A regional health service runs central stores that feed its hospitals. Pickers walk many kilometres a shift pushing totes to the packing benches. The service is tendering for an indoor warehouse delivery robot with a touch screen: it carries goods on an open deck, finds its own way among people, and takes orders from whoever stands in front of it.

Racks leave aisles 600 mm wide, with cross-aisles of 1000 mm where the robot must turn. Floors are smooth, dry concrete with door sills and ramps. Pallet forks and feet stick out low. People nearby must see and hear the robot coming, and it should stop before it touches them. A stopped robot must hold on a ramp, yet be movable by hand. The service's own fitters repair it with common hand tools.

The charging docks are already installed. Each has two sprung tongues, 256 mm apart and 130 mm above the floor, giving 29.2 V and 15 A.

The maker is a mid-sized builder of mobile equipment. It has machining, fabrication, coating and assembly, and regular suppliers of castings, forgings, stampings, extrusions, plastic and rubber mouldings, springs, electronics and drives.

| Need | Target or limit |
|---|---|
| Output | 800 a year |
| Payload | 300 kg |
| Load | 600 x 400 mm tote, clear of the screen's support |
| Loading height | 450 mm at most |
| Length, width, height | 900, 550, 1350 mm at most |
| Turning on the spot | within 1000 mm |
| Own mass | 80 kg at most |
| Speed, laden | 1.0 m/s, also up a 5 degree ramp |
| Sill, laden | 15 mm |
| Running time | 8 h on one charge |
| Screen | diagonal 150 mm or more, centre 1000 to 1250 mm high |
| Push at the top of the screen's support | 250 N |
| Standards | ISO 3691-4; stop buttons to ISO 13850 |

The designer's answer:

**What the ramp and the sill ask**

I take 69 kg for the robot, so it weighs 369 x 9.81 = 3620 N laden. A 5 degree ramp pulls back with 3620 x 0.087 = 315 N, and rolling at 1.5% adds 54 N. On a wheel of 160 mm that is 369 x 0.08 / 2 = 15 N m for each of two driven wheels. The motors must also stay in grip on a sill, with the deck full or empty. That proves harder than the torque.

**Turning in a cross-aisle**

One steered drive wheel with a fixed axle 260 mm behind the middle would be simple. Its front corner, however, swings at √(250² + 630²) = 678 mm, a circle of 1.36 m. Two driven wheels on the middle line, steering by their difference in speed, turn the robot about its own centre. With crowned ends and rounded corners the sweep is 873 mm. Four swivel castors, 310 mm apart across and 520 mm along, steady it and carry about half the laden weight.

**Keeping the drive wheels on the floor**

With wheels bolted to the chassis, a 15 mm sill under the front castors would lift the middle by 7.5 mm and the drive would spin. So each drive sits on a trailing rocker, pivoted 130 mm ahead of the axle and only 62 mm above the floor. The wheel can drop 14 mm and rise 18 mm.

A gas spring and the drive's weight press each wheel down with 185 N. At a friction of 0.5, two wheels then grip with 185 N: enough for the empty robot, too little for 369 N laden. The castors are therefore sprung too. Under 300 kg the chassis sinks 7.5 mm and squeezes a polyurethane spring on each rocker. This spring, 200 N/mm at 85 mm from the pivot, adds 200 x (85/130)² x 7.5 = 640 N. Each wheel then carries about 820 N, and the pair grips with 820 N. The load buys its own traction.

**The drive line**

A hub motor would need a brake of 12.6 N m in the wheel to hold the laden robot on the ramp. Behind a 20:1 planetary reducer, a 2 N m power-off brake gives 40 N m. The motor's 1.25 N m gives about 22 N m at the wheel after losses, against the 15 needed. Its 2860 rpm gives 143 rpm, or 1.2 m/s.

The reducer should not carry the wheel. A hollow C45 axle runs in two 6005 bearings in an aluminium hub carrier, which reaches into the dished rim. The wheel's plane lies 9 mm beyond the outer bearing's middle, so weight and a side scrub of 410 N at the floor load that bearing with 820 x 29/20 + 410 x 80/20 = 2830 N, against a static rating of about 6500 N. The two drives lie end to end with 12 mm between their caps.

**Deck, frame and the place of the screen**

A column in the middle would cut the deck into halves of about 320 mm. One at the side, with a 66 mm foot, leaves 408 mm for a 400 mm tote. At the very front it leaves 630 mm for a 600 mm tote, so it goes there.

The deck is 6 mm aluminium, about 5 kg; steel of that thickness would add 10 kg against the mass limit. It lies on three 40 x 8 bars and a wider one at the front, which pass the load to two 30 mm tube rails, four posts and two 40 mm cross tubes. A middle bar takes two fifths of the load: 1180 x 390/8 = 57 N m, 135 MPa without the deck's help. With half the payload on the rear bar, a rail sees 740 x 175 = 130 N m, about 100 MPa through its screw holes.

Two 4 mm spars join the cross tubes to 8 mm castor beams. A laden emergency stop may put 2200 N on one front castor, an estimate still to be tested. That is 2200/9.81 = 224 kg, half as much again as a castor for 150 kg may bear, so these are rated at 250 kg and have wheels 40 mm wide. In a forward stop the wheels trail their swivels by 30 mm, so the load acts 100 mm from the cross tube. It puts 2200 x 251/192 = 2880 N on the nearer spar: 288 N m on 46 mm of height, 204 MPa. The castors stand outboard of the spars, so a 40 x 8 flat stiffens each beam between them.

**The column under a 250 N push**

The column is a 158 x 56 extrusion with 2.5 mm walls. It hides the cables and has screw ports, so nothing is welded to it. The push gives 250 x 589 = 147 N m at its foot, less than 7 MPa. The hard place is the foot plate, whose screws must lie outside the column: 8 mm of S355 reaches about 275 MPa. The bar below sees about 70 MPa in torsion.

**Seeing, warning and stopping**

A lidar high on the column would miss feet. One at each end looks out through a groove between the lower band and the upper shell, 176 to 202 mm above the floor. Pallet forks lie lower still, so two depth cameras look through slots in the front band. A third looks 20 degrees down from under the screen. Blue light bars and two loudspeakers announce the robot.

At 1.2 m/s, grip allows 820/369 = 2.2 m/s². Stopping takes 0.33 m, plus 0.24 m for a reaction of 0.2 s. The protective field reaches 0.9 m ahead, and 1.6 m down a ramp. Where fields are cut back, as at the dock, the robot creeps at 0.15 m/s. Going forward, it then relies on a sliding bumper with 16 mm of travel, whose switches open after about 2.5 mm. The rear skirt is fixed and has no switches.

Three stop buttons, the bumper switches and the lidar fields lie in two separate loops. Either loop cuts torque, supply and brake current.

**One tool for two ends**

At 800 a year the covers are injection-moulded in PC-ABS, with 2 to 3.2 mm walls and draft on the walls. I let the docks' tongues set the slots: the front band's camera slots sit at the same 256 mm pitch and 130 mm height as the rear contacts. Front bumper and rear skirt are then one moulding. Both upper shell halves also share a tool, and the rear one has its panel opening milled.

Frame parts are sawn or laser-cut S235, welded and powder-coated. Brackets are 2 mm sheet, with 3 mm radii at the bends. Axle and hub carrier each have their bearing seats turned in one chucking. The rim is gravity die cast, with its dish left as cast, and the TPU tyre is moulded onto it.

**Bought parts, power and cables**

Frameless motors, reducers, brakes, bearings, castors, gas springs, lidars, cameras, computers, servo drive and the 7 inch display are bought. So is the 25.6 V, 40 Ah battery, which slides out through a rear hatch. Its case takes up 190 x 240 x 130 mm, or 5.9 litres, of which cells at about 300 Wh a litre fill 3.4.

Power runs mostly along one side of the tray and signals along the other. Motor cables loop behind the drives so that the rockers can move. The screen's cables rise inside the column, and none crosses the lidars' view.

**Assembly and service**

The chassis is welded and coated first. Drives are built on their rockers at the bench and pinned in, followed by castors, lidars, bumper and rear skirt. The tray drops over the posts with its electronics; then come rear panel, battery, wiring, deck frame, shells, side skirts, column and screen. Eight screws free the deck, which lifts and slides out with the column in place. A whole rocker comes off its pin. This takes hex keys and spanners; bearings also need circlip pliers and a press.

**Check against the brief**

- Output: the processes suit 800 a year; not costed.
- Payload: to be tested. Frame and castors hold by calculation, but the load of an emergency stop is an estimate; 15% more would bend the spars, which must then be thicker.
- Tote: met, 630 mm clear. Loading height: met, 390 mm.
- Size: met, 780 x 500 x about 1205 mm, with 50 mm a side in the aisles. Turning: met, 873 mm.
- Mass: 69 kg estimated; to be weighed.
- Speed: met on the level, 1.2 m/s. Up the ramp, 1.0 m/s takes 369 W at the wheels from a supply limited to 27 A, or 690 W; to be tested.
- Sill: missed from a standstill. About 26 mm stays clear underneath when laden, but the front castors need 2 x 495 x 35.7/35 = 1010 N against 820 N of grip. Larger wheels must come, or a run-up, to be tested.
- Running time: not shown. Driving laden without a pause, electronics (44 W), brakes (30 W) and rolling (54 W) leave 922/128 = 7.2 h at best; we must ask how much it drives, or enlarge the battery. With 30 Ah, 768 Wh at a mean of 96 W would be exactly 8 h, but a tenth is kept for releasing the brakes, which would leave 7.2 h. The battery therefore has 40 Ah, for about 2.6 kg more: 1024 x 0.9/96 = 9.6 h leaves a fifth for ageing and for the mean, which is still to be measured. Fifteen minutes on the dock returns nearly an hour.
- Dock: met empty, contacts 256 mm apart and 130 mm high. Laden they sink 7.5 mm, to the edge of their 15.6 mm openings, which must be taller.
- Screen: met, 178 mm diagonal, centre about 1113 mm high.
- Push: met for strength, missed for stability. Unbraced and empty, the robot tips at 677 x 0.23/0.985 = 158 N when the castors on that end are turned inward, and its nose lifts sooner. The base must stand longer and wider on the floor, with ballast and a lower column. Sideways that still falls short: with the screen lowered by 113 mm to the 1000 mm allowed, the column ends at 872 mm, and the full 550 mm and 80 kg hold at most 785 x 0.275/0.872 = 248 N, so we must ask the service which of these limits can give way.
- Standards: not yet met. The red stop buttons still need yellow behind them, and the lidars proof of performance level d for detecting people, or they must be replaced.

There are three more weak spots. The bumper's travel covers only creeping speed, if relays and brakes act within (16 - 3.5 - 5)/150 = 0.05 s, still to be measured; otherwise it must creep slower. The rear has no bumper. The rear skirt must slide and switch like the front one; its springs have to be matched to the dock's tongues by test. The brake release needs some charge, so a robot with a flat battery cannot be pushed. Its brakes need a self-closing hand release within reach from outside, for which room has to be found.

None of these changes is in the model that follows. All must be made and tested before we release the robot.

design.py (build123d, millimetres) builds the pieces and their assembly, and ends with product, the parts list, where each made piece names the folder of its shop programs. Its other words: bodies: what moves as one, the first standing still; joins: how the copies of a body hold; joints: a tree, each at 0 in the pose drawn; stops: copies that meet at the end of a range; loops: pins that close a linkage; couples: gears, screws, belts and cables; followers: pushed along until they touch; rolls: how it runs on the floor; springs: their two ends; order: each copy with the way it comes from, and how far; show: about six seconds of the product at work; along: threaded on before the wire is fixed; bends: pressed aside as the other moves; carries: the load of its use; yearly: how many are made in a year; spec: the ratings, loads, sizes and flows of such a product; drives: what moves each axis; tools: tool points with their payload; harnesses: wires and cables with their ends, holds and runs, cut to length. Part 1 of 4:

FILE: design.py
"""Warehouse delivery robot: differential drive on two sprung rockers between four sprung castors, open deck for 300 kg, mast with touch screen.
The front is toward -y. Of each pair, copy 1 is on the robot's left (+x)."""
import math
from functools import cache

from build123d import *


# ---------------------------------------------------------------- Base covers
WIDTH, LENGTH, CROWN, CORNER_R = 500, 740, 20, 38
WALL, SHELL_WALL, DRAFT = 3, 3.2, 0.6
BAND_L = LENGTH + 40  # the band leads shell and screen at the front, and the stop buttons at the rear
BAND_Z0, BAND_Z1, GROOVE_Z, SHELL_Z0, DECK_Z = 85, 159, 176, 202, 390
SLOPE_IN = 34  # the band's top rises to the lidar groove over this much
WAIST_Y0, WAIST_Y1, WAIST_GAP = 164, 312, 1.5  # the groove's back wall at the side and on the centre line
SKIRT_Y, SEAM = 140, 0.6  # where bumper and rear skirt end
NOTCH_W, NOTCH_Z = 67, BAND_Z1 - 3
SILL_Y, SILL_T = -378, 2.4  # the sill clears the lidar with the bumper on its stop
RIB_X, RIB_TIP, RIB_DRAFT = 41, 1.1, 0.5
RIB_EDGE = [(-383, 88), (-352, 146), (-288, 156), (-285, GROOVE_Z)]  # in y and z; clears the cameras' cables and the sensor bracket
SLOT_X, SLOT_Z, SLOT_L, SLOT_H = 128, 130, 88, 20
POCKET_L, POCKET_Z, POCKET_DEEP, POCKET_LEAN = 122, 112, 5, 1.5
RIM_W, RIM_R = 12, 4.5
SHELL_TAB_Y, SHELL_TAB_W = (55, 240), 40
LAMP_L, LAMP_H, LAMP_X, LAMP_SCREW_X, LAMP_SCREW_Y = 340, 18, 218, 228, (-150, -50, 50, 150)
OPENING_W, OPENING_TOP, OPENING_R = 384, 352, 12  # for the rear panel
HANGER_X, SIDE_SCREW_Z = 240, (112, 180)
DECK_T, MAT_T, MAT_HOLE_D = 6, 2, 14
DECK_SCREW_X, DECK_BAR_Y = 226, (-305, -165, 165, 305)

# ---------------------------------------------------------------- Mast and head
MAST_W, MAST_D, MAST_R, MAST_WALL, MAST_Y, MAST_TOP = 158, 56, 5, 2.5, -319, 985
PORT_PITCH, MAST_CABLE_X, MAST_CABLE_D = (132, 40), 50, 30
COLLAR_H, COLLAR_WALL = 54, 2
COLLAR_GAP = 0.8  # takes the scatter of profile (EN 12020-2), powder and moulding
FOOT_L, FOOT_D, FOOT_T, FOOT_PITCH = 230, 66, 8, (206, 30)
TILT = 20
HEAD_W, HEAD_H, HEAD_R, HEAD_BACK, HEAD_FRONT, HEAD_WALL, HEAD_DRAFT = 205, 160, 17, 40, 13, 2.5, 1.5
HEAD_Y, HEAD_Z = -348, 1113  # middle of the head's parting
BEZEL_EDGE, BEZEL_FACE = 7, (197, 115)
GLASS_W, GLASS_H, GLASS_T, GLASS_V = 188, 106, 1.5, -5
LCD_W, LCD_H, LCD_T, SCREEN_W, SCREEN_H = 165, 97, 5, 155, 87
POD_WINDOW_W, POD_WINDOW_H, POD_WINDOW_T, POD_WINDOW_V, POD_TOP = 124, 25, 1.5, 22, 1150
POD_SCREW = (12, 14)
STOP_X, START_X, BUTTON_W = -42, 42, -16
HEAD_SCREW_PITCH, HEAD_MOUNT_X, HEAD_MOUNT_V = (176, 132), 62, (-22, 14)
SCREEN_BOARD, SCREEN_BOARD_PITCH, SCREEN_BOARD_V, SCREEN_BOARD_W = (140, 52), (86, 42), 14, -30
CHEEK_X, POD_CAMERA_AT = 76.3, (-315, 1019)
TOTE_L, TOTE_W, TOTE_H, TOTE_AT = 390, 260, 120, (-4, -130)
ROLL_D, ROLL_BORE, ROLL_H, ROLL_AT = 84, 56, 175, (-105, -125)

# ---------------------------------------------------------------- Chassis
PLATE_T, SHEET_T, BEND_R = 8, 2, 3
TUBE, TUBE_WALL, CROSS_L, CROSS_Y = 40, 2.5, 420, 130
POST, POST_X = 30, 195
RAIL_Y0, RAIL_Y1 = -336, 325
BAR_L, BAR_W, MAST_BAR_W = 468, 40, 62
SPAR_X, SPAR_T, SPAR_Y, SPAR_HORN_Y = 94, 4, 295, 228
STIFFENER_Y, STIFFENER_GAP, STIFFENER_TIE_Y = 240, 0.2, 230
TRAY_SCREW_X = (75, 155)
LIDAR, LIDAR_H, LIDAR_Y, LIDAR_PITCH = 64, 59, 326, (48, 28)
CAMERA, CAMERA_Y, CAMERA_PITCH = (90, 19, 25), -343, 30
BRACKET_SCREW_X, BRACKET_SCREW_Y = 45, 278

# ---------------------------------------------------------------- Suspension, drawn with the deck empty
# The chassis stands on its four castors; each gives way from 100 N on, by 53 N/mm. A gas spring and its own weight press each drive wheel down with 185 N.
CASTOR_X, CASTOR_Y, CASTOR_H, CASTOR_D, CASTOR_W, TRAIL = 155, 260, 130, 100, 40, 30
CASTOR_PLATE, CASTOR_PITCH = (100, 85), (80, 60)
LINK_ARM, LINK_SWING, CASTOR_SPRING, CASTOR_SPRING_AT = 58, 12, (25, 32), (-24, -41)
PIVOT_Z, PIVOT_D, BUSH_D, BUSH_FLANGE_T, BOSS_D, BOSS_L = 62, 20, 23, 1.5, 35, 54
ROCKER_X, ROCKER_TOP, ROCKER_DROOP, ROCKER_BUMP = 168, 130, 6.4, 8  # the wheel drops 14 and rises 18
HEEL_Y, HEEL_TOP, STOP_PLATE, STOP_PLATE_END = -175, 139, (36, 60), 16
LOAD_SPRING, LOAD_SPRING_X, LOAD_SPRING_Y = (32, 34), 164, -45
STRUT_LOW, STRUT_HIGH, STRUT_ENDS, STRUT_EYE_W, STRUT_SPACER = (58, 42), (167, 151), (125, 185), 6, 5  # the rocker uses 136 to 172 of its length

# ---------------------------------------------------------------- Bumper's guides and switches
GUIDE, GUIDE_WING, GUIDE_PITCH, GUIDE_ROD_D, ROD_TAP_DEPTH = (40, 68, 26), 21, (28, 46), 10, 12  # housed ball bush SC10LUU
BUMPER_TRAVEL, CARRIER_W, END_STOP_W = 16, 96, 16
SPRING_D, SPRING_WIRE, SPRING_SEAT_T = 14, 1.1, 2
SWITCH, SWITCH_AT, SWITCH_SCREW = (20, 30, 14), (31, 15), (6, -9)
PLUNGER_TRAVEL = (-2, 5)  # the resting bumper holds the contacts shut; they open when it has gone back 2.5 +/- 1

# ---------------------------------------------------------------- Drive; stations are distances from the robot's middle
TRACK, WHEEL_D, WHEEL_W, TYRE_T, RIM_WALL, RIM_WEB = 420, 160, 45, 7, 5, 8.5
RATIO = 20
WHEEL_PCD, DRIVE_PCD, MOTOR_PCD, BRAKE_PCD, ENCODER_PITCH = 47, 80, 79, 66, 84
FLANGE_D, SPIGOT_D, MOTOR_D, SHIELD_D, STATOR_D = 98, 56, 88, 94, 70
AT_AXLE, AT_REDUCER, AT_STATOR, AT_MOTOR, AT_SHIELD, AT_SHAFT, AT_ENCODER, AT_CAP = 171, 120, 85, 66, 56, 18.5, 16, 6
AT_NOSE, AT_WHEEL_BEARINGS, AT_SEAL, AT_MOTOR_BEARINGS = 172, (175, 195), 208, (61, 110)
AT_MOTOR_GLAND, AT_CAP_GLAND, MOTOR_GLAND_R, CAP_GLAND_R, CAP_GLAND_WALL = 77, 19, 42, 49.6, 3.6
AT_BRAKE_KEY, AT_HUB_KEY, AT_INPUT_KEY, AT_AXLE_KEY = 49, 94, 130.5, 194
BRAKE_D, BRAKE_L, CAP_L, CAP_WALL = 76, 32, 58, 2.4

# ---------------------------------------------------------------- Electrics
PCB_T, STANDOFF_H = 1.6, 10
BOARD, BOARD_X, BOARD_PITCH = (104, 190), 160, (94, 90)
ENCODER_BOARD, ENCODER_CORNER, LIGHT_BOARD = (34, 91), 12, (320, 16)
BATTERY, BATTERY_GRIP, BATTERY_Y, BATTERY_SCREW_Y, BATTERY_STOP_W, RETAINER_SCREW = (190, 240, 130), (90, 70), 180, 285, 150, (35, 318)
BATTERY_KEY_X, BATTERY_KEY = 62, (16, 10)
COMPUTER, COMPUTER_Y, SERVO, SERVO_Y, UNIT_PITCH = (150, 100, 46), -300, (150, 96, 32), -68, (164, 60)
SPEAKER_X, SPEAKER_Y, SPEAKER_PITCH = 178, -285, 63
GROMMET_D, DRIVE_CABLE_X, DRIVE_CABLE_Y = 30, (65, 25), 38
GROMMETS = [(55, -180), (0, -180), (-55, -180), (150, 196), *[(s * x, DRIVE_CABLE_Y) for s in (1, -1) for x in DRIVE_CABLE_X]]
PANEL_W, PANEL_Y, HATCH_OPENING, HATCH = 400, 352, (204, 340), (236, 143)
PANEL_SCREW_X, PANEL_SCREW_Y, HATCH_PITCH, HATCH_Z = (120, 190), 337, (220, 100), 277
FITTING_X, REAR_STOP_Z, MAIN_SWITCH_Z, SOCKET_Z = 160, 318, 274, 230
STOP_D, START_D, MAIN_SWITCH_D, RELEASE_D, SOCKET_D = 16, 19, 28, 22, 22

# ---------------------------------------------------------------- Standard sizes
CLEAR = {3: 3.4, 4: 4.5, 5: 5.5, 6: 6.6, 8: 9}  # ISO 273 medium
PITCH = {3: 0.5, 4: 0.7, 5: 0.8, 6: 1, 8: 1.25, 12: 1.75}
SKIRT_HOLE = 4.8  # ISO 273 coarse for M4: takes the moulding's scatter
CLINCH_HOLE = {3: 4.2, 4: 5.4}
COUNTERSINK = {4: 8.96, 6: 13.44}  # ISO 10642
RIVET_HOLE, RIVET_HEAD = 6, 7  # blind rivet nut M4, sunk flush
GLAND_D = 12  # M12 x 1.5

# ---------------------------------------------------------------- Sizes and places that follow from those
SIDES = (1, -1)
UP, DOWN = (Align.CENTER, Align.CENTER, Align.MIN), (Align.CENTER, Align.CENTER, Align.MAX)
FLIP = Rot(180, 0, 0)
CROWN_R = (WIDTH**2 / 4 + CROWN**2) / (2 * CROWN)
SLOPE, HEAD_SLOPE = math.tan(math.radians(DRAFT)), math.tan(math.radians(HEAD_DRAFT))
PLATE_TOP = DECK_Z - MAT_T
BAR_TOP = PLATE_TOP - DECK_T
RAIL_TOP = BAR_TOP - PLATE_T
POST_L = RAIL_TOP - POST - PLATE_T - SHELL_Z0
TRAY_TOP, CROSS_Z0 = SHELL_Z0 + SHEET_T, SHELL_Z0 - TUBE
SEAT_TOP, SKIRT_SEAT = CASTOR_H + PLATE_T, GROOVE_Z - WALL
STIFFENER_L, STIFFENER_TOP = 2 * (SPAR_X - STIFFENER_GAP), SEAT_TOP + PLATE_T
MAST_Z0 = PLATE_TOP + FOOT_T
AXLE_Z, AT_CARRIER, AT_WHEEL = WHEEL_D / 2, ROCKER_X + PLATE_T, (TRACK - WHEEL_W) / 2
ROCKER_MID, LUG_GAP = ROCKER_X + PLATE_T / 2, BOSS_L + 2 * BUSH_FLANGE_T + 0.6
PIN_GRIP = LUG_GAP + 2 * PLATE_T
STRUT_X, STRUT_L = ROCKER_X - STRUT_SPACER - 0.5 - STRUT_EYE_W / 2, math.dist(STRUT_LOW, STRUT_HIGH)
STRUT_LUG_X, SIDE_SCREW_Y = 2 * STRUT_X - ROCKER_X, CROSS_Y - (TUBE + PLATE_T) / 2
CARRIER_Y0, CARRIER_Y1 = CAMERA_Y + SHEET_T + CASTOR_Y, GUIDE[1] / 2  # inner faces of the carrier's legs
GUIDE_ROD_L = CARRIER_Y1 - CARRIER_Y0
SPRING_L, SPRING_BEAM_L = GUIDE_ROD_L - GUIDE[1] - SPRING_SEAT_T, 2 * CROSS_Y - TUBE

HEAD = Location((0, HEAD_Y, HEAD_Z), (90 - TILT, 0, 0))
HEAD_TOP = Pos(0, HEAD_H / 2 + BUTTON_W * HEAD_SLOPE, BUTTON_W) * Rot(-90 - HEAD_DRAFT, 0, 0)
MAST_END = Pos(0, MAST_Y, MAST_TOP)
HEAD_ON_MAST = MAST_END.inverse() * HEAD
POD_FACE = Location((0, -MAST_D / 2, 0), (90 + TILT, 0, 0)) * Pos(0, POD_WINDOW_V)
POD_CAMERA = MAST_END.inverse() * Location((0, *POD_CAMERA_AT), (90 + TILT, 0, 0))
SLOT_TURN = math.degrees(math.asin(SLOT_X / CROWN_R))
SLOTS = [Pos(0, CROWN_R - BAND_L / 2) * Rot(0, 0, s * SLOT_TURN) * Location((0, POCKET_DEEP - CROWN_R, SLOT_Z), (90 - POCKET_LEAN, 0, 0)) for s in SIDES]
CONTACT_PITCH, CONTACT_SEAT = 56, WALL + 2.4


def grid(pitch, x=0, y=0):
    """The four corners of a hole pattern about x, y."""
    return [(x + i * pitch[0] / 2, y + j * pitch[1] / 2) for i in SIDES for j in SIDES]


def circle_of(pcd, count, first=0):
    return [(pcd / 2 * math.cos(a), pcd / 2 * math.sin(a)) for a in (math.radians(first + 360 * k / count) for k in range(count))]


def both(x, ys):
    """Places at x on the left and on the right."""
    return [(s * x, y) for s in SIDES for y in ys]


DECK_SCREWS = both(DECK_SCREW_X, DECK_BAR_Y)
FOOT_SCREWS = grid(FOOT_PITCH, 0, MAST_Y)
SHELL_SCREW_Y = [e * y for e in (-1, 1) for y in SHELL_TAB_Y]
CROSS_SCREW_X = [s * x for s in SIDES for x in TRAY_SCREW_X]
SKIRT_SCREWS = [p for e in (-1, 1) for s in SIDES for p in grid(GUIDE_PITCH, s * CASTOR_X, e * CASTOR_Y)]
BUMPER_SCREWS, TAIL_SCREWS = SKIRT_SCREWS[:8], SKIRT_SCREWS[8:]
SWITCH_SCREWS = both(SWITCH_SCREW[0], SWITCH_SCREW[1:])
SWITCH_PLACES = both(CASTOR_X - SWITCH_AT[0], SWITCH_AT[1:])
SIDE_SCREWS = both(SIDE_SCREW_Y, SIDE_SCREW_Z)
LAMP_SCREWS = both(LAMP_SCREW_X, LAMP_SCREW_Y)
BOARD_HOLES = both(BOARD_PITCH[0] / 2, (-BOARD_PITCH[1], 0, BOARD_PITCH[1]))
BOARD_SCREWS = [(s * BOARD_X + x, y) for s in SIDES for x, y in BOARD_HOLES]
UNIT_SCREWS = grid(UNIT_PITCH, 0, COMPUTER_Y) + grid(UNIT_PITCH, 0, SERVO_Y)
SPEAKER_SCREWS = [p for s in SIDES for p in grid((SPEAKER_PITCH, SPEAKER_PITCH), s * SPEAKER_X, SPEAKER_Y)]
PANEL_SCREWS = [(s * x, PANEL_SCREW_Y) for s in SIDES for x in PANEL_SCREW_X]
BATTERY_SCREWS = both(TRAY_SCREW_X[0], (CROSS_Y, BATTERY_SCREW_Y))
RETAINER_SCREWS = both(RETAINER_SCREW[0], RETAINER_SCREW[1:])
TRAY_M4 = UNIT_SCREWS + PANEL_SCREWS + BATTERY_SCREWS[1::2] + RETAINER_SCREWS
TRAY_M3 = SPEAKER_SCREWS + LAMP_SCREWS
PANEL_TOP_SCREWS = both(FITTING_X, DECK_BAR_Y[3:])
HEAD_MOUNTS = both(HEAD_MOUNT_X, HEAD_MOUNT_V)
WHEEL_SCREWS, DRIVE_SCREWS, TIE_SCREWS = circle_of(WHEEL_PCD, 5), circle_of(DRIVE_PCD, 4, 45), circle_of(MOTOR_PCD, 4, 45)
BRAKE_SCREWS, ENCODER_SCREWS = circle_of(BRAKE_PCD, 3, 60), circle_of(ENCODER_PITCH, 2, 90)


# ================================================================ Sketches and features that several pieces share
def plan(inset=0, z=0, length=LENGTH):
    """The base's outline: straight sides, crowned ends, round corners."""
    with BuildSketch(Plane.XY.offset(z)) as outline:
        Rectangle(WIDTH - 2 * inset, 2 * LENGTH)
        for end in SIDES:
            with Locations((0, end * (CROWN_R - length / 2))):
                Circle(CROWN_R - inset, mode=Mode.INTERSECT)
        fillet(outline.vertices(), max(CORNER_R - inset, 8))
    return outline.sketch


def pad(w, h, r=0, at=(0, 0, 0)):
    """A rectangle with round corners, as a section for lofts."""
    with BuildSketch(Plane(at)) as section:
        RectangleRounded(w, h, r) if r else Rectangle(w, h)
    return section.sketch


def shape(points, r=0):
    """A closed outline through points, its corners rounded by r."""
    with BuildSketch() as outline:
        with BuildLine():
            Polyline(*points, close=True)
        make_face()
        if r:
            fillet(outline.vertices(), r)
    return outline.sketch


def bent(*points):
    """The section of a bent sheet along its middle line."""
    line = [Vector(p) for p in points]
    ways = [(b - a).normalized() for a, b in zip(line, line[1:])]
    left, right, corners = [], [], []
    for p, a, b in zip(line, [ways[0], *ways], [*ways, ways[-1]]):
        off = Vector(-a.Y - b.Y, a.X + b.X) * (SHEET_T / 2 / (1 + a.dot(b)))
        left.append(p + off)
        right.append(p - off)
        if abs(turn := a.cross(b).Z) > 0.01:
            inner = off * math.copysign(1, turn)
            corners += [(p + inner, BEND_R), (p - inner, BEND_R + SHEET_T)]
    with BuildSketch() as section:
        add(shape(right + left[::-1]))
        for corner, r in corners:
            fillet(section.vertices().sort_by_distance(corner)[0], r)
    return section.sketch


def stepped(z, *steps, bore=False, edge=0.5):
    """The contour (r, z) of a turned piece from z on, by steps (diameter, up to z), with its outer edges chamfered."""
    out, points = -1 if bore else 1, []
    for k, (d, end) in enumerate(steps):
        for at, other, way in ((z, k - 1, 1), (end, k + 1, -1)):
            proud = not 0 <= other < len(steps) or out * (d - steps[other][0]) > 2
            points += [(d / 2 - out * edge, at), (d / 2, at + way * edge)][::way] if proud and edge else [(d / 2, at)]
        z = end
    return points


def turned(outside, inside=None):
    """Revolves the half section between two contours about z."""
    inside = inside or [(0, outside[0][1]), (0, outside[-1][1])]
    with BuildPart() as piece:
        with BuildSketch(Plane.XZ):
            add(shape(outside + inside[::-1]))
        revolve(axis=Axis.Z)
    return piece.part


def rods(d, places, z0, z1, frame=Location()):
    """Round bars along the frame's z: bosses when added, holes when subtracted."""
    with BuildPart() as bars:
        with Locations(*[frame * Pos(x, y, z0) for x, y in places]):
            Cylinder(d / 2, z1 - z0, align=UP)
    return bars.part


def drilled(d, depth, frames):
    """Blind holes down each frame's z, with the drill's point."""
    with BuildPart() as holes:
        with Locations(*frames):
            Cylinder(d / 2, depth, align=DOWN)
            with Locations((0, 0, -depth)):
                Cone(0, d / 2, 0.3 * d, align=DOWN)
    return holes.part


def rivet_seats(places, z):
    """Countersunk holes for rivet nuts in a tube's top wall."""
    with BuildPart() as seats:
        with Locations(*[(x, y, z) for x, y in places]):
            Cylinder(RIVET_HOLE / 2, 2 * TUBE_WALL, align=DOWN)
            Cone(RIVET_HOLE / 2, RIVET_HEAD / 2, 0.5, align=DOWN)
    return seats.part


def block(x0, x1, y0, y1, z0, z1):
    with BuildPart() as box:
        with Locations(((x0 + x1) / 2, (y0 + y1) / 2, (z0 + z1) / 2)):
            Box(abs(x1 - x0), abs(y1 - y0), abs(z1 - z0))
    return box.part


CUT, KEEP, MIDDLE = Mode.SUBTRACT, Mode.INTERSECT, [(0, 0)]
ACROSS = Location(Plane.YZ)  # rods along x, placed by (y, z)
ALONG = Location(Plane.XZ)  # rods along -y, placed by (x, z)


# ================================================================ Covers
@cache
def skirt_form(inset):
    """The front skirt as a solid, inset from its outside: band, sloping top and the groove's back wall."""
    z0, z1 = BAND_Z0 - inset, SHELL_Z0 - WAIST_GAP + inset
    side = lambda z: plan(inset + SLOPE * (z - BAND_Z0), z, BAND_L)
    sweep = (WAIST_Y1 - WAIST_Y0) / (WIDTH / 2)
    with BuildPart() as groove:
        add(block(-WIDTH, WIDTH, -LENGTH, -100, BAND_Z1 - 5 - inset, z1 + 1))
        loft([plan(inset / 4 - 10, BAND_Z1 - 5.5 - inset, BAND_L), plan(SLOPE_IN + inset / 4, GROOVE_Z - inset, BAND_L)], ruled=True, mode=CUT)
        for z in (z0, z1 + 2):
            nose = WAIST_Y1 - (inset + SLOPE * (z - GROOVE_Z)) * math.hypot(1, sweep)
            with BuildSketch(Plane.XY.offset(z)):
                add(shape([(0, -nose), (nose / sweep, 0), (-nose / sweep, 0)]))
        loft(ruled=True, mode=CUT)
    with BuildPart() as pocket:
        middle = POCKET_Z - SLOT_Z + 40
        loft([pad(POCKET_L + 0.8 * inset + grow, 80 + 0.8 * inset + grow, at=(0, middle, grow / 2 - inset)) for grow in (0, 30)], ruled=True)
    with BuildPart() as form:
        loft([side(z0), side(z1)], ruled=True)
        split(bisect_by=Plane.XZ.offset(SKIRT_Y - 5 * inset))
        add(groove.part, mode=CUT)
        with Locations(*SLOTS):
            add(pocket.part, mode=CUT)
    return form.part


def slot_tool():
    """The two low slots, flared toward the front."""
    with BuildPart() as slots:
        middle = (SLOTS[0] * Pos(0, 0, -WALL / 2)).position
        with BuildSketch(Plane.XZ.offset(-middle.Y - 6)):
            with Locations(*both(middle.X, [middle.Z])):
                SlotOverall(SLOT_L, SLOT_H - 0.2)
        extrude(amount=60, taper=-1)
    return slots.part


def lidar_notch():
    with BuildPart() as notch:
        with BuildSketch(Plane.XZ) as outline:
            add(shape([(-NOTCH_W / 2, NOTCH_Z), (NOTCH_W / 2, NOTCH_Z), (NOTCH_W / 2 + 1, SHELL_Z0), (-NOTCH_W / 2 - 1, SHELL_Z0)]))
            fillet(outline.vertices().group_by(Axis.Y)[0], 2)
        extrude(amount=LENGTH)
    return notch.part


def notch_ribs():
    """A rib on each side of the notch ties the band to its top, and a sill turns the notch's edge in"""
    foot, grow = RIB_EDGE[0][1], 2 * math.tan(math.radians(RIB_DRAFT))
    with BuildPart() as ribs:
        for s in SIDES:
            loft([pad(RIB_TIP + grow * (z - foot), BAND_L, at=(s * RIB_X, 0, z)) for z in (foot, GROOVE_Z)], ruled=True)
        with BuildSketch(Plane.YZ):
            add(shape([(-BAND_L / 2, foot), *RIB_EDGE, (-BAND_L / 2, GROOVE_Z)]))
        extrude(amount=WIDTH, both=True, mode=KEEP)
        loft([pad(NOTCH_W + 2 * SILL_T + grow * (z - NOTCH_Z), BAND_L + 2 * SILL_Y + grow * (z - NOTCH_Z), at=(0, -BAND_L / 2, z))
              for z in (NOTCH_Z - SILL_T, GROOVE_Z)], ruled=True)
        add(skirt_form(WALL / 2), mode=KEEP)
    return ribs.part


def make_bumper():
    """The same moulding, screwed fast, is the rear skirt"""
    with BuildPart() as skirt:
        add(skirt_form(0))
        add(skirt_form(WALL), mode=CUT)
        add(notch_ribs())
        add(slot_tool(), mode=CUT)
        add(lidar_notch(), mode=CUT)
        add(rods(SKIRT_HOLE, BUMPER_SCREWS, SKIRT_SEAT - 1, GROOVE_Z + 1), mode=CUT)
    return skirt.part


BUMPER_ROOM = BUMPER_TRAVEL + 3  # the bumper flexes past its stop and still clears the side skirts
SIDE_SKIRT_L = 2 * (SKIRT_Y - SEAM - BUMPER_ROOM)
SIDE_SKIRT_X, LIP_BACK = WIDTH / 2 - 0.6, 5.5


def make_side_skirt():
    """Covers the drive wheel. Its face is z = 0; its sunken lips close the gaps to bumper and rear skirt"""
    high, middle = SHELL_Z0 - WAIST_GAP - BAND_Z0, (SHELL_Z0 - WAIST_GAP + BAND_Z0) / 2
    deep, half, lip = SIDE_SKIRT_X - HANGER_X, SIDE_SKIRT_L / 2, BUMPER_ROOM + 3
    with BuildPart() as skirt:
        loft([pad(SIDE_SKIRT_L, high, at=(0, middle, -WALL)), pad(SIDE_SKIRT_L - 0.2, high - 0.2, at=(0, middle, 0))], ruled=True)
        for s in SIDES:
            loft([pad(3, high - 10, at=(s * (half - 1.5), middle, -WALL)), pad(3, high - 10, at=(s * (half - 1.5), middle, -LIP_BACK))], ruled=True)
            loft([pad(lip - less, high - 10 - less, at=(s * (half - 3 + lip / 2), middle, z)) for less, z in ((0, -LIP_BACK), (0.2, -LIP_BACK - 2.4))], ruled=True)
        with Locations(*[(x, y, -deep) for x, y in SIDE_SCREWS]):  # wells for the screws
            Cone(7, 7.4, deep - WALL, align=UP)
            with Locations((0, 0, WALL)):
                Cone(4.8, 5.2, deep - WALL, align=UP, mode=CUT)
        add(rods(CLEAR[4], SIDE_SCREWS, -deep, 0), mode=CUT)
    return skirt.part


@cache
def shell_form(inset):
    """The upper shell as a solid, inset from its outside, with the rebate for the deck."""
    z0, z1, ledge = SHELL_Z0 - inset, DECK_Z - inset, RAIL_TOP + SHELL_WALL - inset
    with BuildPart() as form:
        loft([plan(inset + SLOPE * (z - SHELL_Z0), z) for z in (z0, z1)], ruled=True)
        fillet(form.edges().group_by(Axis.Z)[-1], RIM_R - inset)
        loft([plan(RIM_W - inset + 0.3, ledge), plan(RIM_W - inset, DECK_Z + 1)], ruled=True, mode=CUT)
    return form.part


def lamp_notches():
    with BuildPart() as notches:
        loft([pad(2 * WIDTH, LAMP_L + gap, at=(0, 0, z)) for gap, z in ((1.4, SHELL_Z0), (0.8, SHELL_Z0 + LAMP_H))], ruled=True)
    return notches.part


@cache
def make_front_shell():
    tabs = both(POST_X, [-y for y in SHELL_TAB_Y])
    with BuildPart() as shell:
        add(shell_form(0))
        add(shell_form(SHELL_WALL), mode=CUT)
        with BuildSketch(Plane.XY.offset(RAIL_TOP - 1)):  # of the rebate's floor, only a ledge and four tabs stay
            add(plan(RIM_W + 2))
            with Locations(*both(WIDTH / 2, [-y for y in SHELL_TAB_Y])):
                RectangleRounded(WIDTH - 2 * POST_X + 20, SHELL_TAB_W, 6, mode=CUT)
        extrude(amount=WALL + 2, mode=CUT)
        split(bisect_by=Plane.XZ.offset(SEAM / 2))
        for x, y in tabs:
            wall = math.copysign(WIDTH / 2 - 4, x)
            for off in (-14, 14):  # gussets under the tabs
                loft([pad(reach, thick, at=(wall - math.copysign(reach / 2, x), y + off, z)) for reach, thick, z in ((2, 1.2, RAIL_TOP - 28), (32, 1.8, RAIL_TOP + 0.5))], ruled=True)
                loft([pad(7, thick, at=(wall - math.copysign(3.5, x), y + off, z)) for thick, z in ((1.8, RAIL_TOP + 0.5), (2.1, DECK_Z - 2.5))], ruled=True)
        add(rods(CLEAR[4], tabs, RAIL_TOP, BAR_TOP), mode=CUT)
        add(lamp_notches(), mode=CUT)
    return shell.part


def make_rear_shell():
    """The front shell's moulding with a milled opening for the rear panel"""
    with BuildPart() as shell:
        add(make_front_shell())
        with BuildSketch(Plane.XZ.offset(PANEL_Y - 10)):
            RectangleRounded(OPENING_W, 2 * OPENING_TOP, OPENING_R)
        extrude(amount=100, mode=CUT)
    return shell.part


def slot_insert(flange):
    """Fills a low slot from behind; its face is z = 0."""
    with BuildPart() as insert:
        with BuildSketch(Plane.XY.offset(-WALL)):
            SlotOverall(SLOT_L + 6, SLOT_H + 6)
        extrude(amount=-flange, taper=2)
        with BuildSketch(Plane.XY.offset(-WALL)):
            SlotOverall(SLOT_L - 0.4, SLOT_H - 0.4)
        extrude(amount=WALL - 0.2, taper=2)
    return insert.part


def make_slot_window():
    with BuildPart() as window:
        add(slot_insert(1.6))
        with BuildSketch(Plane.XY.offset(-WALL - 1.6)):
            SlotOverall(SLOT_L - 3.6, SLOT_H - 3.6)
        extrude(amount=WALL - 0.2, taper=2, mode=CUT)
    return window.part


def make_contact_block():
    """Insulates a dock contact and clamps it in the rear skirt"""
    with BuildPart() as insulator:
        add(slot_insert(CONTACT_SEAT - WALL))
        with BuildSketch():
            SlotOverall(SLOT_L - 4.4, SLOT_H - 4.4)
            with Locations(*both(CONTACT_PITCH / 2, [0])):
                Circle(4.2, mode=CUT)
        extrude(amount=-WALL, mode=CUT)
        add(rods(CLEAR[4], both(CONTACT_PITCH / 2, [0]), -10, 0), mode=CUT)
    return insulator.part


def make_dock_contact():
    """Meets the charging dock's sprung tongue"""
    with BuildPart() as contact:
        with BuildSketch():
            SlotOverall(SLOT_L + 6, SLOT_H + 6)
        extrude(amount=SHEET_T)
        add(rods(4, both(CONTACT_PITCH / 2, [0]), 0, SHEET_T), mode=CUT)  # for clinch studs M4
    return contact.part


LAMP_W = WIDTH / 2 - 0.4 - LAMP_X
LAMP_TOP = LAMP_H - 2.4
LAMP_LIP_X, LAMP_LIP_TOP = LAMP_W - SHELL_WALL - 0.1, LAMP_TOP + 6  # the lip backs the lower edge of both shells across their seam
LAMP_SECTION = [(0, 0), (LAMP_W - 2.5, 0), (LAMP_W - 2.5, -SHEET_T), (LAMP_W, -SHEET_T), (LAMP_W, LAMP_TOP),
                (LAMP_LIP_X, LAMP_TOP), (LAMP_LIP_X, LAMP_LIP_TOP - 2), (LAMP_LIP_X - 1, LAMP_LIP_TOP), (LAMP_LIP_X - 2, LAMP_LIP_TOP), (LAMP_LIP_X - 2, LAMP_TOP - 2),
                (LAMP_W - 2.5, LAMP_TOP - 2), (LAMP_W - 2.5, 2), (2, 2), (2, 19), (0, 19)]


def make_light_bar():
    """Opal channel: the inner leg carries the LED board, the outer leg shines"""
    with BuildPart() as bar:
        with BuildSketch(Plane.XZ):
            add(shape(LAMP_SECTION))
        extrude(amount=LAMP_L / 2, both=True)
        add(rods(CLEAR[3], [(LAMP_SCREW_X - LAMP_X, y) for y in LAMP_SCREW_Y], 0, 2), mode=CUT)
    return bar.part


def foot_notch(gap):
    return pad(FOOT_L + 2 * gap, 2 * (FOOT_D + gap), 8 + gap, (0, MAST_Y - FOOT_D / 2, 0))


def make_deck():
    """Lifts off with the mast in place, and opens the electrics."""
    with BuildPart() as deck:
        with BuildSketch():
            add(plan(RIM_W + 0.8))
            add(foot_notch(0.8), mode=CUT)
        extrude(amount=DECK_T)
        with Locations(*[(x, y, DECK_T) for x, y in DECK_SCREWS]):
            CounterSinkHole(CLEAR[6] / 2, COUNTERSINK[6] / 2, counter_sink_angle=90)
    return deck.part


def make_mast_plinth():
    """Fills the deck's notch under the mast's foot"""
    with BuildPart() as plinth:
        with BuildSketch():
            add(plan(RIM_W + 0.8))
            add(foot_notch(0), mode=KEEP)
        extrude(amount=DECK_T)
        add(rods(CLEAR[6], FOOT_SCREWS, 0, DECK_T), mode=CUT)
        add(rods(MAST_CABLE_D, both(MAST_CABLE_X, [MAST_Y]), 0, DECK_T), mode=CUT)
    return plinth.part


def make_mat():
    with BuildPart() as mat:
        with BuildSketch():
            add(plan(RIM_W + 0.8))
            add(foot_notch(0.8), mode=CUT)
            with Locations(*DECK_SCREWS):
                Circle(MAT_HOLE_D / 2, mode=CUT)
        extrude(amount=MAT_T)
    return mat.part


# ================================================================ Mast and head
def make_mast_foot():
    with BuildPart() as foot:
        extrude(pad(FOOT_L, FOOT_D, 8), amount=FOOT_T)
        add(rods(CLEAR[6], grid(FOOT_PITCH), 0, FOOT_T), mode=CUT)
        add(rods(MAST_CABLE_D, both(MAST_CABLE_X, [0]), 0, FOOT_T), mode=CUT)
        with Locations(*[Pos(x, y) * FLIP for x, y in grid(PORT_PITCH)]):
            CounterSinkHole(CLEAR[6] / 2, COUNTERSINK[6] / 2, counter_sink_angle=90)
    return foot.part


PORT_TAP_DEPTH = 24


def mast_section():
    with BuildSketch() as section:
        RectangleRounded(MAST_W, MAST_D, MAST_R)
        RectangleRounded(MAST_W - 2 * MAST_WALL, MAST_D - 2 * MAST_WALL, MAST_R - MAST_WALL, mode=CUT)
        with Locations(*grid(PORT_PITCH)):  # screw ports, open toward the inside
            RectangleRounded(11, 15, 2)
            Circle(2.5, mode=CUT)
        with Locations(*grid((PORT_PITCH[0], PORT_PITCH[1] - 8))):
            Rectangle(2.2, 8, mode=CUT)
    return section.sketch


def make_mast():
    length = MAST_TOP - MAST_Z0
    with BuildPart() as mast:
        extrude(mast_section(), amount=length)
        for z in (0, length - PORT_TAP_DEPTH):
            add(rods(6, grid(PORT_PITCH), z, z + PORT_TAP_DEPTH), mode=CUT)
        add(rods(3, COLLAR_SCREWS, -MAST_D, -PORT_PITCH[1] / 2, ALONG), mode=CUT)
    return mast.part


def collar_form(grow):
    with BuildPart() as form:
        loft([pad(MAST_W + 2 * g, MAST_D + 2 * g, MAST_R + g, (0, 0, z)) for g, z in ((grow + COLLAR_GAP + SLOPE * COLLAR_H, 0), (grow + COLLAR_GAP, COLLAR_H))], ruled=True)
    return form.part


COLLAR_SCREWS = both(PORT_PITCH[0] / 2, [COLLAR_H - 10])  # into the backs of the screw ports


def make_collar():
    with BuildPart() as collar:
        add(collar_form(COLLAR_WALL))
        chamfer(collar.edges().group_by(Axis.Z)[-1], 1)
        add(collar_form(0), mode=CUT)
        for x, z in COLLAR_SCREWS:  # pads that the screws draw against the mast
            loft([pad(w, 1.6, at=(x, MAST_D / 2 + 0.85 + SLOPE * (COLLAR_H - high), high)) for w, high in ((9.6, z - 5), (10, COLLAR_H))], ruled=True)
        add(rods(CLEAR[3], COLLAR_SCREWS, -MAST_D, 0, ALONG), mode=CUT)
    return collar.part


def pod_form(inset):
    """Goes on from the mast's outline; the front leans out so that the camera looks down."""
    lean = math.tan(math.radians(TILT))
    with BuildPart() as form:
        for z in (-inset, POD_TOP - MAST_TOP + inset):
            front, back = -MAST_D / 2 - lean * z + inset * math.hypot(1, lean), MAST_D / 2 + SLOPE * z - inset
            with BuildSketch(Plane((0, (front + back) / 2, z))):
                RectangleRounded(MAST_W + 2 * (SLOPE * z - inset), back - front, MAST_R - inset)
        loft(ruled=True)
    return form.part


def head_cradle():
    """The room that the head takes out of the pod."""
    low, back = -HEAD_H / 2 - 0.3, -HEAD_BACK - 0.3
    with BuildPart() as cradle:
        with BuildSketch(Plane(HEAD_ON_MAST * ACROSS)):
            add(shape([(low - back * HEAD_SLOPE, back), (HEAD_H, back), (HEAD_H, 150), (low - 150 * HEAD_SLOPE, 150)], 8.3))
        extrude(amount=HEAD_W, both=True)
    return cradle.part


def pod_window_tool():
    """The window's seat and the opening behind it, both drawn straight forward."""
    with BuildPart() as window:
        for w, h, v, deep in ((POD_WINDOW_W + 0.4, POD_WINDOW_H + 1, -0.3, POD_WINDOW_T), (POD_WINDOW_W - 12, POD_WINDOW_H - 4, -1, MAST_WALL + 1)):
            loft([Pos(0, -ahead) * POD_FACE * pad(w + ahead / 30, h + ahead / 30, 2 + ahead / 60, (0, v, -deep)) for ahead in (0, 120)], ruled=True)
    return window.part


def make_pod():
    with BuildPart() as pod:
        add(pod_form(0))
        add(pod_form(MAST_WALL), mode=CUT)
        add(head_cradle(), mode=CUT)
        add(pod_window_tool(), mode=CUT)
        add(rods(CLEAR[3], [POD_SCREW], -MAST_W, MAST_W, ACROSS), mode=CUT)
    return pod.part


def make_pod_window():
    with BuildPart() as window:
        extrude(pad(POD_WINDOW_W, POD_WINDOW_H, 2), amount=POD_WINDOW_T)
    return window.part


def make_head_bracket():
    """A foot on the mast, two cheeks with flanges for the head, and a tongue for the camera"""
    mid, half, edge = CHEEK_X - SHEET_T / 2, SHEET_T / 2, MAST_D / 2 - MAST_R
    root, v0, v1 = -HEAD_BACK - BEND_R - SHEET_T - 1, HEAD_MOUNT_V[0] - 12, HEAD_MOUNT_V[1] + 10
    on_head = lambda v, w: tuple((HEAD_ON_MAST * Pos(0, v, w)).position)[1:]
    tip = (POD_CAMERA * Pos(0, 8, -half)).position
    knee = tip.Y + (tip.Z - half) * math.tan(math.radians(TILT))
    with BuildPart() as bracket:
        with BuildSketch(Plane.XZ):
            add(bent((-mid, 160), (-mid, half), (mid, half), (mid, 160)))
        extrude(amount=edge, both=True)
        with BuildSketch(Plane.YZ):
            add(shape([(-edge, -1), (edge, -1), (edge, on_head(v1, root)[1] - 4), on_head(v1, root), on_head(v0, root), (-edge, 22)]))
        extrude(amount=MAST_W, both=True, mode=KEEP)
        Box(PORT_PITCH[0] + 10, 2 * edge + 4.4, SHEET_T, align=UP)
        with BuildSketch(Plane(HEAD_ON_MAST * ALONG).offset(-v1)):
            for s in SIDES:
                add(bent((s * mid, root), (s * mid, -HEAD_BACK - half), (s * (HEAD_MOUNT_X - 8), -HEAD_BACK - half)))
        extrude(amount=v1 - v0)
        add(block(-25, 25, knee - 8, MAST_D, 0, SHEET_T), mode=CUT)
        with BuildSketch(Plane.YZ):
            add(bent((0, half), (knee, half), (tip.Y, tip.Z)))
        extrude(amount=22, both=True)
        with BuildSketch():
            with Locations(*both(MAST_CABLE_X, [0])):
                SlotOverall(34, 22, rotation=90)
            with Locations(*grid((PORT_PITCH[0], PORT_PITCH[1] + 10))):
                SlotCenterToCenter(10, CLEAR[6], rotation=90)
        extrude(amount=SHEET_T, mode=CUT)
        add(rods(CLEAR[3], both(CAMERA_PITCH / 2, [0]), -3, 1, POD_CAMERA), mode=CUT)
        add(rods(CLINCH_HOLE[4], HEAD_MOUNTS, -HEAD_BACK - 3, 0, HEAD_ON_MAST), mode=CUT)
        for x in (-CHEEK_X, CHEEK_X - SHEET_T):
            add(rods(CLINCH_HOLE[3], [POD_SCREW], x, x + SHEET_T, ACROSS), mode=CUT)
    return bracket.part


def head_outline(inset, w):
    return pad(HEAD_W - 2 * inset, HEAD_H - 2 * inset, HEAD_R - inset, (0, 0, w))


def housing_form(inset):
    with BuildPart() as form:
        loft([head_outline(inset - w * HEAD_SLOPE, w) for w in (inset - HEAD_BACK, 0)], ruled=True)
        fillet(form.edges().group_by(Axis.Z)[0], 8 - inset)
    return form.part


BOSS_W = -4  # where the bezel's bosses meet the housing's wells


def head_wells():
    with BuildPart() as wells:
        with Locations(*[(x, y, -HEAD_BACK) for x, y in grid(HEAD_SCREW_PITCH)]):
            Cone(4.2, 3.6, HEAD_BACK + BOSS_W - HEAD_WALL, align=UP)
    return wells.part


def head_cable_ways():
    """Into the pod"""
    with BuildPart() as ways:
        for s in SIDES:
            loft([pad(w, w + 14, 4, (s * MAST_CABLE_X, 6 - HEAD_H / 2, z)) for w, z in ((31, -HEAD_BACK - 1), (30, -22))], ruled=True)
    return ways.part


def housing_moulding():
    floor, posts = HEAD_WALL - HEAD_BACK, grid(SCREEN_BOARD_PITCH, 0, SCREEN_BOARD_V)
    with BuildPart() as housing:
        add(housing_form(0))
        add(housing_form(HEAD_WALL), mode=CUT)
        loft([head_outline(1.3, -2.2), head_outline(1.2, 0)], ruled=True, mode=CUT)  # step for the bezel's lip
        with Locations(*[(x, y, floor - 1) for x, y in grid(HEAD_SCREW_PITCH)]):
            Cone(6, 5.4, BOSS_W - floor + 1, align=UP)
        add(head_wells(), mode=CUT)
        add(rods(CLEAR[3], grid(HEAD_SCREW_PITCH), -HEAD_BACK, 0), mode=CUT)
        with Locations(*[(x, y, floor) for x, y in posts]):
            Cone(3.1, 2.9, SCREEN_BOARD_W - floor, align=UP)
        add(rods(2.3, posts, floor, 0), mode=CUT)
        add(rods(CLEAR[4], HEAD_MOUNTS, -HEAD_BACK, floor), mode=CUT)
        add(head_cable_ways(), mode=CUT)
    return housing.part


BUTTON_HOLES = [(STOP_D + 0.25, STOP_X), (START_D + 0.25, START_X)]


def make_head_housing():
    with BuildPart() as housing:
        add(housing_moulding())
        for d, x in BUTTON_HOLES:
            add(rods(d, [(x, 0)], -5, 1, HEAD_TOP), mode=CUT)
    return housing.part


def bezel_form(inset):
    face = pad(BEZEL_FACE[0] - inset, BEZEL_FACE[1] - inset, 10 - inset / 2, (0, GLASS_V, HEAD_FRONT - 1.3 * inset))
    with BuildPart() as form:
        loft([head_outline(inset, 0), head_outline(inset + (BEZEL_EDGE - inset) * HEAD_SLOPE, BEZEL_EDGE - inset), face], ruled=True)
    return form.part


def make_bezel():
    with BuildPart() as bosses:
        with Locations(*[(x, y, BOSS_W) for x, y in grid(HEAD_SCREW_PITCH)]):
            Cone(3.8, 4.1, HEAD_FRONT - BOSS_W, align=UP)
        add(bezel_form(1), mode=KEEP)
    with BuildPart() as bezel:
        add(bezel_form(0))
        loft([head_outline(1.5, -2), head_outline(1.4, 0)], ruled=True)
        add(bezel_form(HEAD_WALL), mode=CUT)
        loft([head_outline(HEAD_WALL - 0.05, -2), head_outline(HEAD_WALL, 0)], ruled=True, mode=CUT)
        add(bosses.part)
        add(rods(4, grid(HEAD_SCREW_PITCH), BOSS_W, BEZEL_EDGE - 1.5), mode=CUT)
        extrude(pad(GLASS_W + 0.6, GLASS_H + 0.6, 6.3, (0, GLASS_V, HEAD_FRONT)), amount=-GLASS_T, mode=CUT)
        extrude(pad(LCD_W + 1, LCD_H + 1, 1, (0, GLASS_V, 0)), amount=HEAD_FRONT, mode=CUT)
    return bezel.part


# ================================================================ Chassis and deck frame
def square_tube(side, length, plane):
    with BuildPart() as tube:
        with BuildSketch(plane):
            RectangleRounded(side, side, 4)
            RectangleRounded(side - 2 * TUBE_WALL, side - 2 * TUBE_WALL, 4 - TUBE_WALL, mode=CUT)
        extrude(amount=length / 2, both=True)
    return tube.part


def make_cross_tube():
    with BuildPart() as tube:
        add(square_tube(TUBE, CROSS_L, Plane.YZ))
        add(rivet_seats([(x, 0) for x in CROSS_SCREW_X], TUBE / 2), mode=CUT)
    return tube.part


def make_post():
    with BuildPart() as post:
        add(square_tube(POST, POST_L, Plane.XY))
        add(rods(5, MIDDLE, 0, POST, ALONG), mode=CUT)  # vent for welding
    return post.part


def make_spring_beam():
    """Lies between the cross tubes; a rocker's load spring bears on it."""
    with BuildPart() as beam:
        add(square_tube(POST, SPRING_BEAM_L, Plane.XZ))
        add(rods(5, MIDDLE, -POST, 0), mode=CUT)  # vent for welding
    return beam.part


def make_post_cap():
    with BuildPart() as cap:
        extrude(pad(POST + 8, POST + 8, 4), amount=PLATE_T)
        add(rods(8, MIDDLE, 0, PLATE_T), mode=CUT)
    return cap.part


RAIL_ACCESS_D = 16


def make_deck_rail():
    with BuildPart() as rail:
        add(square_tube(POST, RAIL_Y1 - RAIL_Y0, Plane.XZ.offset(-(RAIL_Y0 + RAIL_Y1) / 2)))
        add(rods(CLEAR[8], [(0, -CROSS_Y), (0, CROSS_Y)], -POST, 0), mode=CUT)
        add(rods(RAIL_ACCESS_D, [(0, -CROSS_Y), (0, CROSS_Y)], 0, POST), mode=CUT)
        add(rivet_seats([(0, y) for y in SHELL_SCREW_Y], POST / 2), mode=CUT)
    return rail.part


def make_deck_bar():
    with BuildPart() as bar:
        Box(BAR_L, BAR_W, PLATE_T, align=UP)
        add(rods(6, both(DECK_SCREW_X, [0]), 0, PLATE_T), mode=CUT)
    return bar.part


def make_rear_bar():
    """A deck bar that also holds the rear panel's top."""
    with BuildPart() as bar:
        add(make_deck_bar())
        with Locations(*[(x, 0, PLATE_T) for x, _ in PANEL_TOP_SCREWS]):
            CounterSinkHole(CLEAR[4] / 2, COUNTERSINK[4] / 2, counter_sink_angle=90)
    return bar.part


MAST_BAR_TAPS = grid(FOOT_PITCH) + both(DECK_SCREW_X, [DECK_BAR_Y[0] - MAST_Y])


def make_mast_bar():
    with BuildPart() as bar:
        with BuildSketch():
            Rectangle(WIDTH, MAST_BAR_W)
            with Locations((0, -MAST_Y)):
                add(plan((WIDTH - BAR_L) / 2), mode=KEEP)
        extrude(amount=PLATE_T)
        add(rods(6, MAST_BAR_TAPS, 0, PLATE_T), mode=CUT)
        add(rods(MAST_CABLE_D, both(MAST_CABLE_X, [0]), 0, PLATE_T), mode=CUT)
    return bar.part


def make_spar():
    """Drawn in the robot's y and z. The cross tubes lie in its notches, the tray on its horns; its ends stay under the lidars' plane."""
    nose, near, far = SKIRT_SEAT - SHEET_T, CROSS_Y - TUBE / 2 - 0.2, CROSS_Y + TUBE / 2 + 0.2
    dip, belly = SHELL_Z0 - 22, SEAT_TOP - 22  # cables cross in the dips
    top = [(SPAR_HORN_Y + 4, nose), (SPAR_HORN_Y, SHELL_Z0), (SPAR_HORN_Y - 16, SHELL_Z0), (SPAR_HORN_Y - 20, dip), (far + 12, dip), (far + 8, SHELL_Z0 - 6),
           (far, SHELL_Z0 - 6), (far, CROSS_Z0), (near, CROSS_Z0), (near, SHELL_Z0)]
    under = [(35, SEAT_TOP + 14), (near - 10, belly), (far + 20, belly), (CASTOR_Y - 48, SEAT_TOP), (SPAR_Y, SEAT_TOP), (SPAR_Y, nose)]
    with BuildPart() as spar:
        extrude(shape([*under, *top, *[(-y, z) for y, z in (under + top)[::-1]]], 2), amount=SPAR_T)
    return spar.part


CASTOR_BEAM_TAPS = {8: [p for s in SIDES for p in grid(CASTOR_PITCH, s * CASTOR_X)],
                    4: [p for s in SIDES for p in grid(GUIDE_PITCH, s * CASTOR_X)] + both(BRACKET_SCREW_X, [CASTOR_Y - BRACKET_SCREW_Y]),
                    3: [(x + u, y + v) for x, y in SWITCH_PLACES for u, v in SWITCH_SCREWS]}


def make_castor_beam():
    """One at each end of the chassis. At the front, its two ears end the bumper's travel."""
    with BuildPart() as beam:
        with BuildSketch():
            RectangleRounded(2 * CASTOR_X + CASTOR_PLATE[0] + 5, CASTOR_PLATE[1] + 5, 8)
            with Locations(*both(CASTOR_X, [0])):
                RectangleRounded(END_STOP_W, -CARRIER_Y0 - BUMPER_TRAVEL, 2, align=(Align.CENTER, Align.MAX))
        extrude(amount=PLATE_T)
        for d, places in CASTOR_BEAM_TAPS.items():
            add(rods(d, places, 0, PLATE_T), mode=CUT)
    return beam.part


def make_beam_stiffener():
    """Welded all round on a castor beam, between the spars: it keeps the beam from bowing and twisting them"""
    with BuildPart() as stiffener:
        Box(STIFFENER_L, BAR_W, PLATE_T, align=UP)
    return stiffener.part

def make_stop_plate():
    """Under the front cross tube it carries a rocker's buffer; on the rocker, the load spring."""
    with BuildPart() as plate:
        extrude(pad(*STOP_PLATE, 6, (0, STOP_PLATE[1] / 2 - STOP_PLATE_END, 0)), amount=PLATE_T)
        add(rods(6, MIDDLE, 0, PLATE_T), mode=CUT)
    return plate.part


def make_pivot_lug():
    with BuildPart() as lug:
        with BuildSketch():
            Circle(TUBE / 2)
            Rectangle(TUBE, CROSS_Z0 - PIVOT_Z, align=(Align.CENTER, Align.MIN))
            Circle(PIVOT_D / 2, mode=CUT)
        extrude(amount=PLATE_T)
    return lug.part


def make_strut_lug():
    root = CROSS_Y + TUBE / 2 - STRUT_HIGH[0]
    with BuildPart() as lug:
        extrude(shape([(8, 6), (root + 6, 42), (root, 42), (root, 8), (-7, -8), (8, -8)], 2), amount=PLATE_T)
        add(rods(5, MIDDLE, 0, PLATE_T), mode=CUT)
    return lug.part


HANGER_TAP_DEPTH = 8


def make_skirt_hanger():
    """Drawn in the robot's x and z. Welded to a cross tube's end; the side skirt is screwed to its edge."""
    root, leg, low, high = CROSS_L / 2 - 20, HANGER_X - 15, SIDE_SCREW_Z[0] - 8, SIDE_SCREW_Z[1] + 8
    with BuildPart() as hanger:
        extrude(shape([(root, high), (root, CROSS_Z0 + 5), (leg, CROSS_Z0 + 5), (leg, low), (HANGER_X, low), (HANGER_X, high)], 3), amount=PLATE_T / 2, both=True)
        add(drilled(4, HANGER_TAP_DEPTH + 1, [Location((HANGER_X, z, 0), (0, 90, 0)) for z in SIDE_SCREW_Z]), mode=CUT)
    return hanger.part


def make_sensor_bracket():
    """Carries a lidar in front of a castor beam."""
    with BuildPart() as bracket:
        with BuildSketch():
            with Locations((0, -BRACKET_SCREW_Y - 8)):
                RectangleRounded(2 * BRACKET_SCREW_X + 24, 36, 4)
            with Locations((0, -LIDAR_Y)):
                RectangleRounded(NOTCH_W + 6, LIDAR + 4, 4)
        extrude(amount=SHEET_T)
        add(rods(CLEAR[3], grid(LIDAR_PITCH, 0, -LIDAR_Y), 0, SHEET_T), mode=CUT)
        add(rods(CLEAR[4], both(BRACKET_SCREW_X, [-BRACKET_SCREW_Y]), 0, SHEET_T), mode=CUT)
    return bracket.part


def make_bumper_carrier():
    """Straddles the guide block: its legs hold the rod and end the travel. The front leg carries a camera, with holes for either side; the rear leg works the switch."""
    half, top, camera = SHEET_T / 2, SKIRT_SEAT - SEAT_TOP - SHEET_T / 2, SLOT_Z - SEAT_TOP
    with BuildPart() as carrier:
        with BuildSketch(Plane.YZ):
            add(bent((CARRIER_Y0 - half, camera - 7), (CARRIER_Y0 - half, top), (CARRIER_Y1 + half, top), (CARRIER_Y1 + half, 2)))
        extrude(amount=CARRIER_W / 2, both=True)
        for s in SIDES:  # the switch's wires pass beside the rear leg
            add(block(s * (SWITCH_AT[0] + 6), s * CARRIER_W, 0, GUIDE[1], 0, top - 11), mode=CUT)
        add(rods(CLEAR[5], [(0, GUIDE[2] / 2)], -GUIDE_ROD_L, GUIDE_ROD_L, ALONG), mode=CUT)
        add(rods(CLEAR[3], [(s * (CASTOR_X - SLOT_X) + i * CAMERA_PITCH / 2, camera) for s in SIDES for i in SIDES], 0, GUIDE_ROD_L, ALONG), mode=CUT)
        add(rods(CLINCH_HOLE[4], grid(GUIDE_PITCH), top - SHEET_T, 2 * top), mode=CUT)
    return carrier.part


def make_bumper_spring():
    with BuildPart() as spring:
        Cylinder(SPRING_D / 2, SPRING_L, align=UP)
        Hole(SPRING_D / 2 - SPRING_WIRE)
    return spring.part


def make_tray():
    """Carries the electrics and is the ceiling of the lidar grooves."""
    with BuildPart() as tray:
        with BuildSketch(Plane.XY.offset(SHELL_Z0)):
            add(plan(WALL + 1))
            for d, places in ((CLINCH_HOLE[4], TRAY_M4), (CLINCH_HOLE[3], TRAY_M3 + BOARD_SCREWS), (GROMMET_D, GROMMETS),
                              (CLEAR[4], [(x, e * CROSS_Y) for x in CROSS_SCREW_X for e in SIDES])):
                with Locations(*places):
                    Circle(d / 2, mode=CUT)
            with Locations(*grid((2 * POST_X, 2 * CROSS_Y))):
                RectangleRounded(POST + 11, POST + 11, 4, mode=CUT)
            with Locations(*both(SPEAKER_X, [SPEAKER_Y])):  # sound slots
                with GridLocations(0, 10, 1, 5):
                    SlotOverall(50, 6, mode=CUT)
        extrude(amount=SHEET_T)
    return tray.part


def make_battery_tray():
    """A channel; its end hooks over the battery's top."""
    half, wall, front = SHEET_T / 2, BATTERY[0] / 2 + 2, BATTERY_Y - BATTERY[1] / 2
    hook = SHEET_T + BATTERY[2] + 1 + half
    with BuildPart() as tray:
        with BuildSketch(Plane.XZ.offset(-RETAINER_SCREW[1] - 14)):
            add(bent((-wall, 40), (-wall, half), (wall, half), (wall, 40)))
        extrude(amount=RETAINER_SCREW[1] + 9 - front)
        with BuildSketch(Plane.YZ):
            add(bent((front + 10, half), (front - half, half), (front - half, hook), (front + 14, hook)))
        extrude(amount=BATTERY_STOP_W / 2, both=True)
        add(rods(CLEAR[4], BATTERY_SCREWS + RETAINER_SCREWS, 0, SHEET_T), mode=CUT)
    return tray.part


def make_battery_retainer():
    """Set against the battery in its slots; its tongue lies in the battery's grip and holds it down."""
    half, back = SHEET_T / 2, BATTERY_Y + BATTERY[1] / 2 - RETAINER_SCREW[1]
    tongue = BATTERY_GRIP[1] + BEND_R + half
    with BuildPart() as retainer:
        with BuildSketch(Plane.YZ):
            add(bent((12, half), (back + half, half), (back + half, tongue), (back - 12, tongue)))
        extrude(amount=BATTERY_STOP_W / 2, both=True)
        for s in SIDES:  # clear of the battery's plugs
            add(block(s * (BATTERY_GRIP[0] / 2 - 5), s * BATTERY_STOP_W, 2 * back, 0, 40, 2 * tongue), mode=CUT)
        with BuildSketch():
            with Locations(*both(RETAINER_SCREW[0], [0])):
                SlotCenterToCenter(4, CLEAR[4], rotation=90)
        extrude(amount=SHEET_T, mode=CUT)
    return retainer.part


def make_rear_panel():
    """Screwed to the tray below and to the rear bar above."""
    half, reach = SHEET_T / 2, DECK_BAR_Y[3] - 10
    with BuildPart() as panel:
        with BuildSketch(Plane.YZ):
            add(bent((PANEL_SCREW_Y - 9, TRAY_TOP + half), (PANEL_Y - half, TRAY_TOP + half), (PANEL_Y - half, RAIL_TOP - half), (reach, RAIL_TOP - half)))
        extrude(amount=PANEL_W / 2, both=True)
        for s in SIDES:  # clear of the deck rails
            add(block(s * (POST_X - POST / 2 - 6), s * WIDTH, 0, RAIL_Y1 + 3, RAIL_TOP - POST, DECK_Z), mode=CUT)
        add(rods(CLINCH_HOLE[4], PANEL_TOP_SCREWS, RAIL_TOP - SHEET_T, RAIL_TOP), mode=CUT)
        add(rods(9, PANEL_SCREWS, RAIL_TOP - SHEET_T, RAIL_TOP), mode=CUT)  # for the driver
        with BuildSketch(Plane.XZ.offset(-PANEL_Y)):
            RectangleRounded(HATCH_OPENING[0], 2 * HATCH_OPENING[1], 4)
            with Locations((BATTERY_KEY_X, TRAY_TOP + SHEET_T + BATTERY[2] - BATTERY_KEY[1] + 3)):  # a tooth that lets the battery in one way only
                RectangleRounded(BATTERY_KEY[0] - 4, 30, 2, align=(Align.CENTER, Align.MIN), mode=CUT)
            for d, places in ((STOP_D + 0.3, both(FITTING_X, [REAR_STOP_Z])), (MAIN_SWITCH_D + 0.3, [(FITTING_X, MAIN_SWITCH_Z)]),
                              (RELEASE_D + 0.3, [(-FITTING_X, MAIN_SWITCH_Z)]), (SOCKET_D + 0.3, [(FITTING_X, SOCKET_Z)]), (CLINCH_HOLE[4], grid(HATCH_PITCH, 0, HATCH_Z))):
                with Locations(*places):
                    Circle(d / 2)
            with Locations((-FITTING_X, SOCKET_Z + 5)):  # vents
                with GridLocations(0, 10, 1, 4):
                    SlotOverall(44, 4)
        extrude(amount=40, mode=CUT)
        add(rods(CLEAR[4], PANEL_SCREWS, TRAY_TOP, TRAY_TOP + SHEET_T), mode=CUT)
    return panel.part
